We sell garage storage through home-improvement stores and want a wall rack for a set of car tires.
Customers swap tires twice a year and stack the spare set on the floor, where it is in the way.

1. Hold four tires upright, with or without rims, each 600 to 750 mm in diameter and up to 275 mm wide. All four must fit at the wider stud spacing in item 3.
2. Carry 170 kg, spread along the rack. Nothing may bend permanently at one and a half times that load.
3. Fix to wooden studs behind 13 mm wallboard. The same rack must suit studs 1,219 mm apart and studs 813 mm apart, centre to centre. Use the 1/4 x 3 in lag screws that stores already stock.
4. Keep the treads off the wall, and stop the end tires from toppling out sideways. The customer must be able to adjust the rack to the tire diameter.
5. Stand out no more than 850 mm from the wall.
6. Pack flat in a carton with a face of 1,000 x 800 mm. The rack must weigh no more than 16 kg.
7. Go up with ordinary spanners and a drill. Loose fasteners must be in inch sizes, so that lost ones can be replaced locally.
8. Live in an unheated garage, with wet, salty tires rubbing on it.
9. Volume is 20,000 racks a year. Aim for a works cost of 40 dollars, packed.
10. Our factory has presses, saws, tube benders, machining, welding and a paint line. Outside suppliers provide castings, moldings, forgings, plating, cold-formed parts, wire goods and fasteners.

**Design reasoning**

**What the tires do to the rack**

Four tires of 275 mm need 1,100 mm between the sides. The brief's 170 kg is 1,670 N.

A shelf would hold the tires, but they would roll on it. Two level bars make a cradle that each tire sinks into. Each bar carries 835 N downwards. The tires also wedge the bars apart: a 600 mm tire on bars 410 mm apart meets them about 40 degrees off the vertical. That adds 835 x tan 40° = 700 N sideways, so each bar feels about 1,090 N. A third bar, high at the back, keeps the treads off the wall.

**Two stud spacings and one carton**

One-piece bars would be stiffest, but they would suit only one stud spacing, and at about 1,250 mm they would go into the carton only corner to corner. So each bar is two round tubes, one sliding in the other. Once the side frames are screwed to the studs, the wall holds the width, and the bars need no clamp or button.

I set each frame 30 mm outboard of its stud, with plates reaching inwards to the stud's centre line. Screwing straight through the upright would waste 33 mm of a 76 mm screw on tube and plate. Through a 3 mm tab, 73 mm is left for wallboard and wood. The frames then stand 1,249 mm apart, face to face.

The outer tube is 28.6 x 1.5 mm and the inner 25 x 2.5 mm, which leaves 0.6 mm of play on the diameter before plating. The outer tube ends at mid-span. The inner is 823 mm long, so the bar closes by 408 mm before the inner tube meets the far plug; the studs need 406 mm. At full width they overlap by 201.5 mm. The play over that length lets the bar drop about 1 mm at the middle, and bending under the 1,090 N adds about 10 mm.

The inner tube is alone from mid-span on. With the load spread, the moment there is 1,090 x 1.249 / 8 = 170 N·m. On a section modulus of 906 mm³ that is 188 MPa. The outer tube is alone from its frame to the inner's buried tip, 423 mm out, where it sees 152 N·m and 185 MPa. At one and a half times the load the inner sees 282 MPa. Plain S235 would yield, so both tubes are S355.

The back bar could be lighter. I use the same pair for all three, which gives 60,000 of each tube a year and lets any bar go in any place. That serves the cost aim.

**Side frames that also hold the end tires**

A rail sticking out alone would put 835 N x 0.383 m = 320 N·m into one welded corner, and nothing would stop an end tire from toppling. A brace from the top of the upright to the rail's tip solves both.

A straight brace is cheapest, but it would pass within about 30 mm of the centre of a 650 mm tire, whose upper front could lean out past it. I bend the brace once: level from the upright, then down at 65 degrees. It then crosses the sidewall almost up to the top of the tire. The price is bending in the brace. With bars 328 mm apart set furthest out, and the corners taken as hinges, 757 N acts 238 mm off the bend. That is 180 N·m, or 105 MPa, which S355 bears easily.

The frame is 765 mm deep and 710 mm high, so it lies in the carton whole. Bolting it together from three tubes would pack smaller, but would leave more joints for the customer to make.

All three members are 30 x 30 x 1.8 mm S355 tube. With hinged corners the rail sees about 90 N·m, or 53 MPa. With stiff ones I estimate up to 110 MPa in the upright, so bending does not set the wall. The bar bolts do: they squeeze the hollow tube. At 9 N·m a 3/8 in bolt pulls 9 / (0.2 x 0.0095) = 4.7 kN. I spread that with an extra-thick 20.6 mm washer, which stays on the tube's 24 mm flat. I estimate that the wall dents from about 7 kN, which must be tested. A 2.5 mm wall would add about 2.8 kg and break the 16 kg limit.

The rail has six bar holes at 82 mm pitch and the upright seven at 76 mm. Bars in rail holes 1 and 5 suit middling tires. For 750 mm tires they move out to holes 2 and 6.

**Holding on to the wall**

With the cradle furthest out, each frame pulls on its upper plate with 835 x 465 / 546 = 711 N. The screws sit 15 mm from the upright's side, so the 90 x 3 mm tab sees 10.7 N·m, or 79 MPa. S235 strip will do. Each tab takes two lag screws, eight in all. Softwood studs allow about 30 N per mm of thread, so the upper two hold 2 x 46 x 30 = 2,760 N. A second pair of holes runs through plate and upright, as spares for a solid wall.

**Making it**

Rails and uprights are sawn to their mitres and drilled through both walls in a jig. The brace is bent on a 255 mm centre-line radius and its ends are trimmed afterwards, so that errors in the bend don't reach the joints. The plates are blanked from strip, and one shape serves all four places. Frames are MIG welded, dressed and powder coated; the holes vent the hollow tubes.

Powder on the bars would be rubbed off by the tires and would take up much of the sliding play, so the bars are chrome plated. A tapped steel plug closes the frame end of each tube. At 60,000 of each size, cold forming and tapping suits it better than turning. The plug is welded in before plating, and a 4 mm hole just behind it drains the baths and, later, water. Bolts and washers are bought, zinc plated.

**Putting it up**

The customer hangs both frames loosely on the studs, slides the tubes together, and bolts in the back bar and then the low ones. The 2 in bolts pass through washer and frame and fill the plug's thread, about 14 mm. The lag screws are tightened last.

**Check against the brief**

1. Four tires: met, 1,249 mm clear against 1,100 mm. The holes take 600 to 750 mm diameters.
2. Load: met by the bar tubes with the low bars up to 410 mm apart, 282 MPa against 355 MPa at one and a half times the load, evenly spread. The frame's wall, where the bending bars pry on their bolts, is to be tested for dents. The six rail holes keep the low bars within 5 x 82 = 410 mm of each other, because bars set wider could bend and drop their tires. With 650 mm tires bunched in the middle 900 mm and bars 574 mm apart, the rated load alone would give about 346 MPa. Even at 410 mm, bunched tires give 240 MPa, which leaves slightly less than the 1.5 margin: 360 MPa against 355 MPa. That stays open until the bars are kept closer together or their tubes made heavier.
3. Studs: met, from 1,219 down to 811 mm, with the stock lag screws.
4. Tires off the wall, held sideways and adjustable: met, with one flaw. A bar in the lowest upright hole covers the lower tab's upper screw, which must then be left out.
5. Projection: met, 768 mm with the plates; a 750 mm tire in holes 2 and 6 reaches 843 mm.
6. Packing: met. The longest piece is 826 mm, the frame is 768 x 710 mm, and the rack weighs 14.0 kg.
7. Tools and inch fasteners: met, 3/8 in bolts with a 9/16 in spanner and 1/4 in lag screws with a 7/16 in one, except that an ordinary spanner can dent the frame at the bar bolts until it has sleeves there.
8. Salt and rubbing: to be tested on the powder coat, the chrome and the zinc.
9. Cost: not costed. One frame tube, one pair of bar tubes and one plate serve it.

The rack is not meant to carry a person hanging on it as well as the tires. Overtightened bar bolts will dent the frame, so the instructions say "snug". That word is no safeguard: 7 kN comes at about 13 N·m, which an ordinary spanner easily passes. Before release the frame needs sleeves at its bar holes, which aren't in the model yet.

design.py (build123d, millimetres) builds the pieces and their assembly, and ends with product, the parts list, where each made piece names the folder of its shop programs. Its other words: bodies: what moves as one, the first standing still; joins: how the copies of a body hold; joints: a tree, each at 0 in the pose drawn; stops: copies that meet at the end of a range; order: each copy with the way it comes from, and how far; show: about six seconds of the product at work; stands: false if it is held, hung or bolted down; mounted: what a wall, door or bench holds; comes_out: pulls right out; carries: the load of its use; yearly: how many are made in a year; spec: the ratings, loads, sizes and flows of such a product.

FILE: design.py
"""Wall tire rack: two welded side frames and three telescoping crossbars. x out of the wall, y along it."""
from math import cos, hypot, radians, sin, tan

from build123d import *


STUDS = 1219  # 48 in wall stud centres
TRAVEL = 408  # closes by one 16 in stud bay, with 2 to spare

# Side frames of one square tube, mitred at all three corners
TUBE, TUBE_R = 30, 3
TUBE_WALL = 1.8  # bears the bolts' squeeze under their washers without sleeves
HEIGHT, DEPTH = 710, 765
SLOPE, BEND_R = 65, 255
BAR_HOLE = 10.5  # clears a 3/8 in bolt
RAIL_HOLES = [219 + 82 * i for i in range(6)]  # low bars set more than 410 mm apart could bend
# With a bar in the lowest hole, the lower plate, which takes no pull, is fixed by its bottom lag screw alone.
UPRIGHT_HOLES = [102 + 76 * i for i in range(7)]

# Wall plates: across the back of the upright, with a tab that points inward
PLATE_W, PLATE_H, PLATE_T = 60, 90, 3
PLATE_R = 1.5  # corners rounded for the blanking die
PLATE_INSET = 82
LAG_HOLE, LAG_PITCH = 8, 50  # each tab takes two 1/4 in lag screws, on the stud's centre line
LAG_COLUMNS = PLATE_W - TUBE

# Three like crossbars of two precision tubes each: diameter, wall
OUTER, INNER = (28.6, 1.5), (25, 2.5)  # 1 1/8 in outside
DRAIN = 4  # on the underside, just behind the plug, for plating baths and water
TUBE_EDGE = 0.3  # the free ends are broken inside and out

# Tapped plugs in the frame ends of the tubes
PLUG_RIM, PLUG_R = 3, 0.5
PLUG_L, PLUG_PLAY, PLUG_LEAD, PLUG_SINK = 15, 0.4, 1, 11

# Hex tap bolt 3/8-16 UNC x 2 in (ASME B18.2.1); an extra-thick 3/8 in SAE washer spreads its load
BOLT_D, BOLT_PITCH, BOLT_L = 9.525, 25.4 / 16, 50.8
HEAD_AF, HEAD_H = 14.3, 6  # 9/16 in spanner; 9 N m gives 4.7 kN, and the hollow frame dents from about 7 kN
WASHER_D, WASHER_BORE, WASHER_T = 20.6, 10.3, 3.2

TANGENT = (BEND_R + TUBE / 2) * tan(radians(SLOPE / 2))
BRACE_LEVEL = DEPTH - HEIGHT / tan(radians(SLOPE)) - TANGENT
BRACE_SLANT = HEIGHT / sin(radians(SLOPE)) - TANGENT
HEEL_MITRE = Plane((0, 0, 0), z_dir=(1, 0, -1))
TOP_MITRE = Plane((0, 0, HEIGHT), z_dir=(1, 0, 1))
TIP_MITRE = Plane((DEPTH, 0, 0), z_dir=(sin(radians(SLOPE / 2)), 0, cos(radians(SLOPE / 2))))
PLATE_LEVELS = [PLATE_INSET, HEIGHT - PLATE_INSET]
LAG_LEVELS = [z + side * LAG_PITCH / 2 for z in PLATE_LEVELS for side in (-1, 1)]
FRAME_Y = STUDS / 2 + LAG_COLUMNS
SPAN = 2 * FRAME_Y - TUBE
OUTER_L = SPAN / 2 - PLUG_RIM
INNER_L = SPAN - TRAVEL - PLUG_L - PLUG_RIM  # bottoms on the outer tube's plug when closed
OVERLAP = OUTER_L + INNER_L + 2 * PLUG_RIM - SPAN
DRAIN_AT = PLUG_L - PLUG_RIM + DRAIN / 2

# Where the bars are bolted (x, z), and the side along y on which each has its outer tube
NEAR, FAR = -1, 1
REAR_BAR, FRONT_BAR = (RAIL_HOLES[0], TUBE / 2), (RAIL_HOLES[4], TUBE / 2)
BACK_BAR = (TUBE / 2, UPRIGHT_HOLES[5])
BARS = {REAR_BAR: FAR, FRONT_BAR: FAR, BACK_BAR: NEAR}

# 170 kg of tires; small ones, or bars set wide, meet the low bars up to 40 degrees off the vertical
RATED = 1670
WEDGE = RATED / 2 * tan(radians(40))


def frame_section(plane):
    with BuildSketch(plane) as section:
        RectangleRounded(TUBE, TUBE, TUBE_R)
        RectangleRounded(TUBE - 2 * TUBE_WALL, TUBE - 2 * TUBE_WALL, TUBE_R - TUBE_WALL, mode=Mode.SUBTRACT)
    return section.sketch


def make_upright():
    with BuildPart() as upright:
        extrude(frame_section(Plane.XY.shift_origin((TUBE / 2, 0, 0))), HEIGHT)
        split(bisect_by=HEEL_MITRE, keep=Keep.BOTTOM)
        split(bisect_by=TOP_MITRE, keep=Keep.BOTTOM)
        with Locations(Plane.XZ), Locations([(TUBE / 2, z) for z in UPRIGHT_HOLES]):
            Hole(BAR_HOLE / 2)
        with Locations(Plane.YZ), Locations([(0, z) for z in LAG_LEVELS]):
            Hole(LAG_HOLE / 2)
    return upright.part


def make_rail():
    with BuildPart() as rail:
        extrude(frame_section(Plane.YZ.shift_origin((0, 0, TUBE / 2))), DEPTH)
        split(bisect_by=HEEL_MITRE, keep=Keep.TOP)
        split(bisect_by=TIP_MITRE, keep=Keep.BOTTOM)
        with Locations(Plane.XZ), Locations([(x, TUBE / 2) for x in RAIL_HOLES]):
            Hole(BAR_HOLE / 2)
    return rail.part


def make_brace():
    with BuildPart() as brace:
        with BuildLine(Plane.XZ) as path:
            PolarLine((0, HEIGHT - TUBE / 2), BRACE_LEVEL, 0)
            bend = CenterArc((BRACE_LEVEL, HEIGHT - TUBE / 2 - BEND_R), BEND_R, 90, -SLOPE)
            PolarLine(bend @ 1, BRACE_SLANT, -SLOPE)
        sweep(frame_section(Plane.YZ.shift_origin((0, 0, HEIGHT - TUBE / 2))), path.line)
        split(bisect_by=TOP_MITRE, keep=Keep.TOP)
        split(bisect_by=TIP_MITRE, keep=Keep.TOP)
    return brace.part


def make_wall_plate():
    with BuildPart() as plate:
        with BuildSketch():
            RectangleRounded(PLATE_W, PLATE_H, PLATE_R)
        extrude(amount=PLATE_T)
        with GridLocations(LAG_COLUMNS, LAG_PITCH, 2, 2):
            Hole(LAG_HOLE / 2)
    return plate.part


def round_tube(d, wall, length):
    with BuildPart() as tube:
        with BuildSketch():
            Circle(d / 2)
            Circle(d / 2 - wall, mode=Mode.SUBTRACT)
        extrude(amount=length)
        chamfer(tube.edges().group_by(Axis.Z)[-1], TUBE_EDGE)
        with Locations(Plane.YZ), Locations((0, DRAIN_AT)):
            Cylinder(DRAIN / 2, d, align=(Align.CENTER, Align.CENTER, Align.MAX), mode=Mode.SUBTRACT)
    return tube.part


def end_plug(d, wall):
    """The rim is flush with its tube and bears on the frame; the bore is tapped 3/8-16 UNC."""
    with BuildPart() as plug:
        with BuildSketch():
            Circle(d / 2)
        extrude(amount=PLUG_RIM)
        fillet(plug.edges().sort_by(Axis.Z)[0], PLUG_R)
        with BuildSketch():
            Circle((d - 2 * wall - PLUG_PLAY) / 2)
        extrude(amount=PLUG_L)
        chamfer(plug.edges().sort_by(Axis.Z)[-1], PLUG_LEAD)
        with Locations(-Plane.XY):
            CounterSinkHole(BOLT_D / 2, PLUG_SINK / 2, counter_sink_angle=90)
    return plug.part


def make_outer_tube():
    return round_tube(*OUTER, OUTER_L)


def make_inner_tube():
    return round_tube(*INNER, INNER_L)


def make_outer_plug():
    return end_plug(*OUTER)


def make_inner_plug():
    return end_plug(*INNER)


def make_bolt():
    with BuildPart() as bolt:
        with BuildSketch():
            Circle(HEAD_AF / 2 / cos(radians(30)))
        extrude(amount=HEAD_H)
        chamfer(bolt.edges().sort_by(Axis.Z)[-1], 1)
        with BuildSketch():
            RegularPolygon(HEAD_AF / 2, 6, major_radius=False)
        extrude(amount=HEAD_H, mode=Mode.INTERSECT)
        with BuildSketch():
            Circle(BOLT_D / 2)
        extrude(amount=-BOLT_L)
        chamfer(bolt.edges().sort_by(Axis.Z)[0], 0.8)
    return bolt.part


def make_washer():
    with BuildPart() as washer:
        with BuildSketch():
            Circle(WASHER_D / 2)
            Circle(WASHER_BORE / 2, mode=Mode.SUBTRACT)
        extrude(amount=WASHER_T)
    return washer.part


def inside(bar, side, gap=0):
    """On a bar's axis at a frame's inner face, z toward the other frame, x up."""
    return Location((bar[0], side * (SPAN / 2 - gap), bar[1]), (90 * side, 0, 90 * side))


def outside(bar, side, gap=0):
    """On a bar's axis at a frame's outer face, z away from the rack."""
    return Location((bar[0], side * (SPAN / 2 + TUBE + gap), bar[1]), (-90 * side, 0, 0))


if __name__ == "__main__":
    frames = [Location((0, side * FRAME_Y, 0)) for side in (NEAR, FAR)]
    plates = [Plane.YZ.location * Location((side * (FRAME_Y - LAG_COLUMNS / 2), z, -PLATE_T))
              for side in (NEAR, FAR) for z in PLATE_LEVELS]
    ends = [(bar, side) for side in (NEAR, FAR) for bar in BARS]
    assembly = Compound(children=[
        *[place * make_rail() for place in frames],  # Rail
        *[place * make_upright() for place in frames],  # Upright
        *[place * make_brace() for place in frames],  # Brace
        *[place * make_wall_plate() for place in plates],  # Wall plate
        *[inside(bar, side, PLUG_RIM) * make_outer_tube() for bar, side in BARS.items()],  # Outer tube
        *[inside(bar, side) * make_outer_plug() for bar, side in BARS.items()],  # Outer plug
        *[inside(bar, -side, PLUG_RIM) * make_inner_tube() for bar, side in BARS.items()],  # Inner tube
        *[inside(bar, -side) * make_inner_plug() for bar, side in BARS.items()],  # Inner plug
        *[outside(*end) * make_washer() for end in ends],  # Washer
        *[outside(*end, WASHER_T) * make_bolt() for end in ends],  # Bolt
    ])


def made(name, material, finish, **more):
    return {name: {"folder": name.lower().replace(" ", "_"), "material": material, "finish": finish, **more}}


def copies(name, *numbers):
    return [f"{name}-{n}" for n in numbers]


def frame_welds(n):
    # MIG round the mitres and along the plates, dressed flush at corners and tabs; beads are not drawn
    rail, upright, brace = f"Rail-{n}", f"Upright-{n}", f"Brace-{n}"
    return [[rail, upright, "weld"], [upright, brace, "weld"], [brace, rail, "weld"],
            *[[plate, upright, "weld"] for plate in copies("Wall plate", 2 * n - 1, 2 * n)]]


def frame_group(n):
    return {"group": f"frame {n}", "steps": [
        {"put": [f"Rail-{n}"]},
        {"put": [f"Upright-{n}"], "from": [0, 0, 1], "travel": 50},
        {"put": [f"Brace-{n}"], "from": [1, 0, 1], "travel": 50},
        {"put": copies("Wall plate", 2 * n - 1, 2 * n), "from": [-1, 0, 0], "travel": 30}]}


def half_group(kind, n, side):
    return {"group": f"{kind} {n}", "steps": [
        {"put": [f"{kind} tube-{n}"]},
        {"put": [f"{kind} plug-{n}"], "from": [0, side, 0], "travel": 30}]}


def bar_group(n, outer_side):
    return [half_group("Outer", n, outer_side), half_group("Inner", n, -outer_side),
            {"group": f"bar {n}", "steps": [
                {"put": [f"@Outer {n}"]},
                {"put": [f"@Inner {n}"], "from": [0, -outer_side, 0], "travel": OVERLAP + 20}]}]


def tubes(*numbers):
    return copies("Outer tube", *numbers) + copies("Inner tube", *numbers)


RED = "#d21c30 paint"
PLUG_THREAD = [{"male": False, "d": BOLT_D, "pitch": BOLT_PITCH, "from": [0, 0, 0], "to": [0, 0, PLUG_L]}]

product = {
    "name": "Wall tire rack",
    "yearly": 20000,
    "pieces": {
        **made("Rail", "structural steel S355", RED),
        **made("Upright", "structural steel S355", RED),
        **made("Brace", "structural steel S355", RED),
        **made("Wall plate", "mild steel S235", RED),
        **made("Outer tube", "structural steel S355", "chrome"),
        **made("Inner tube", "structural steel S355", "chrome"),
        **made("Outer plug", "cold-heading steel C10C", "chrome", threads=PLUG_THREAD),
        **made("Inner plug", "cold-heading steel C10C", "chrome", threads=PLUG_THREAD),
        "Washer": {"bought": "extra-thick flat washer 3/8 in SAE, grade 8, zinc plated",
                   "material": "steel", "finish": "zinc steel"},
        "Bolt": {"bought": "hex tap bolt 3/8-16 UNC x 2 in, zinc plated", "material": "steel", "finish": "zinc steel",
                 "threads": [{"male": True, "d": BOLT_D, "pitch": BOLT_PITCH,
                              "from": [0, 0, 0], "to": [0, 0, -BOLT_L]}]},
    },
    "bodies": {
        "near side": ["Rail-1"],
        "far side": ["Rail-2", "Upright-2", "Brace-2", *copies("Wall plate", 3, 4),
                     *copies("Outer tube", 1, 2), *copies("Outer plug", 1, 2),
                     "Inner tube-3", "Inner plug-3", *copies("Washer", 4, 5, 6), *copies("Bolt", 4, 5, 6)],
    },
    # Each plug is TIG welded round its rim before the tube is plated.
    "joins": [*frame_welds(1), *frame_welds(2),
              *[[f"{kind} plug-{n}", f"{kind} tube-{n}", "weld"] for kind in ("Outer", "Inner") for n in (1, 2, 3)]],
    # The width slides only until both frames are screwed to the studs, which then hold it
    "joints": [{"name": "width", "type": "slide", "on": "near side", "moves": "far side",
                "at": [REAR_BAR[0], 0, REAR_BAR[1]], "axis": [0, 1, 0],
                "range": [-TRAVEL, OVERLAP], "comes_out": True}],  # in use from closed to 0; beyond, it comes apart
    "stops": [{"joint": "width", "at": -TRAVEL, "between": ["Inner tube-1", "Outer plug-1"]}],
    "order": [
        frame_group(1), frame_group(2),
        *[step for n, side in enumerate(BARS.values(), 1) for step in bar_group(n, side)],
        {"put": ["@frame 1"]},
        {"put": ["@frame 2"], "from": [1, 0, 0], "travel": 100},
        {"put": ["@bar 3"], "from": [1, 0, 0], "travel": 100},
        {"put": ["@bar 1"], "from": [0, 0, 1], "travel": 100},
        {"put": ["@bar 2"], "from": [0, 0, 1], "travel": 100},
        {"put": copies("Washer", 1, 2, 3), "from": [0, NEAR, 0], "travel": 20},
        {"put": copies("Bolt", 1, 2, 3), "from": [0, NEAR, 0], "travel": 60},
        {"put": copies("Washer", 4, 5, 6), "from": [0, FAR, 0], "travel": 20},
        {"put": copies("Bolt", 4, 5, 6), "from": [0, FAR, 0], "travel": 60},
    ],
    "show": [{"move": {"width": -TRAVEL}, "seconds": 3}, {"move": {"width": 0}, "seconds": 3}],
    "carries": [{"on": tubes(1, 2), "newtons": RATED},
                *[{"on": tubes(n), "newtons": round(hypot(RATED / 2, WEDGE)), "way": [apart * WEDGE, 0, -RATED / 2]}
                  for n, apart in ((1, -1), (2, 1))]],  # the tires also wedge the low bars apart
    "stands": False,
    # On site, eight 1/4 x 3 in lag screws go through the eight holes of the four tabs, all into the studs
    "mounted": copies("Wall plate", 1, 2, 3, 4),
    "spec": {"size": [DEPTH + PLATE_T, SPAN + 2 * (TUBE + WASHER_T + HEAD_H), HEIGHT],
             "loads": [{"on": "Inner tube-3", "newtons": 300, "way": [0, 0, -1],  # a hand's pull
                        "at": [BACK_BAR[0], 0, BACK_BAR[1]]}]},
}
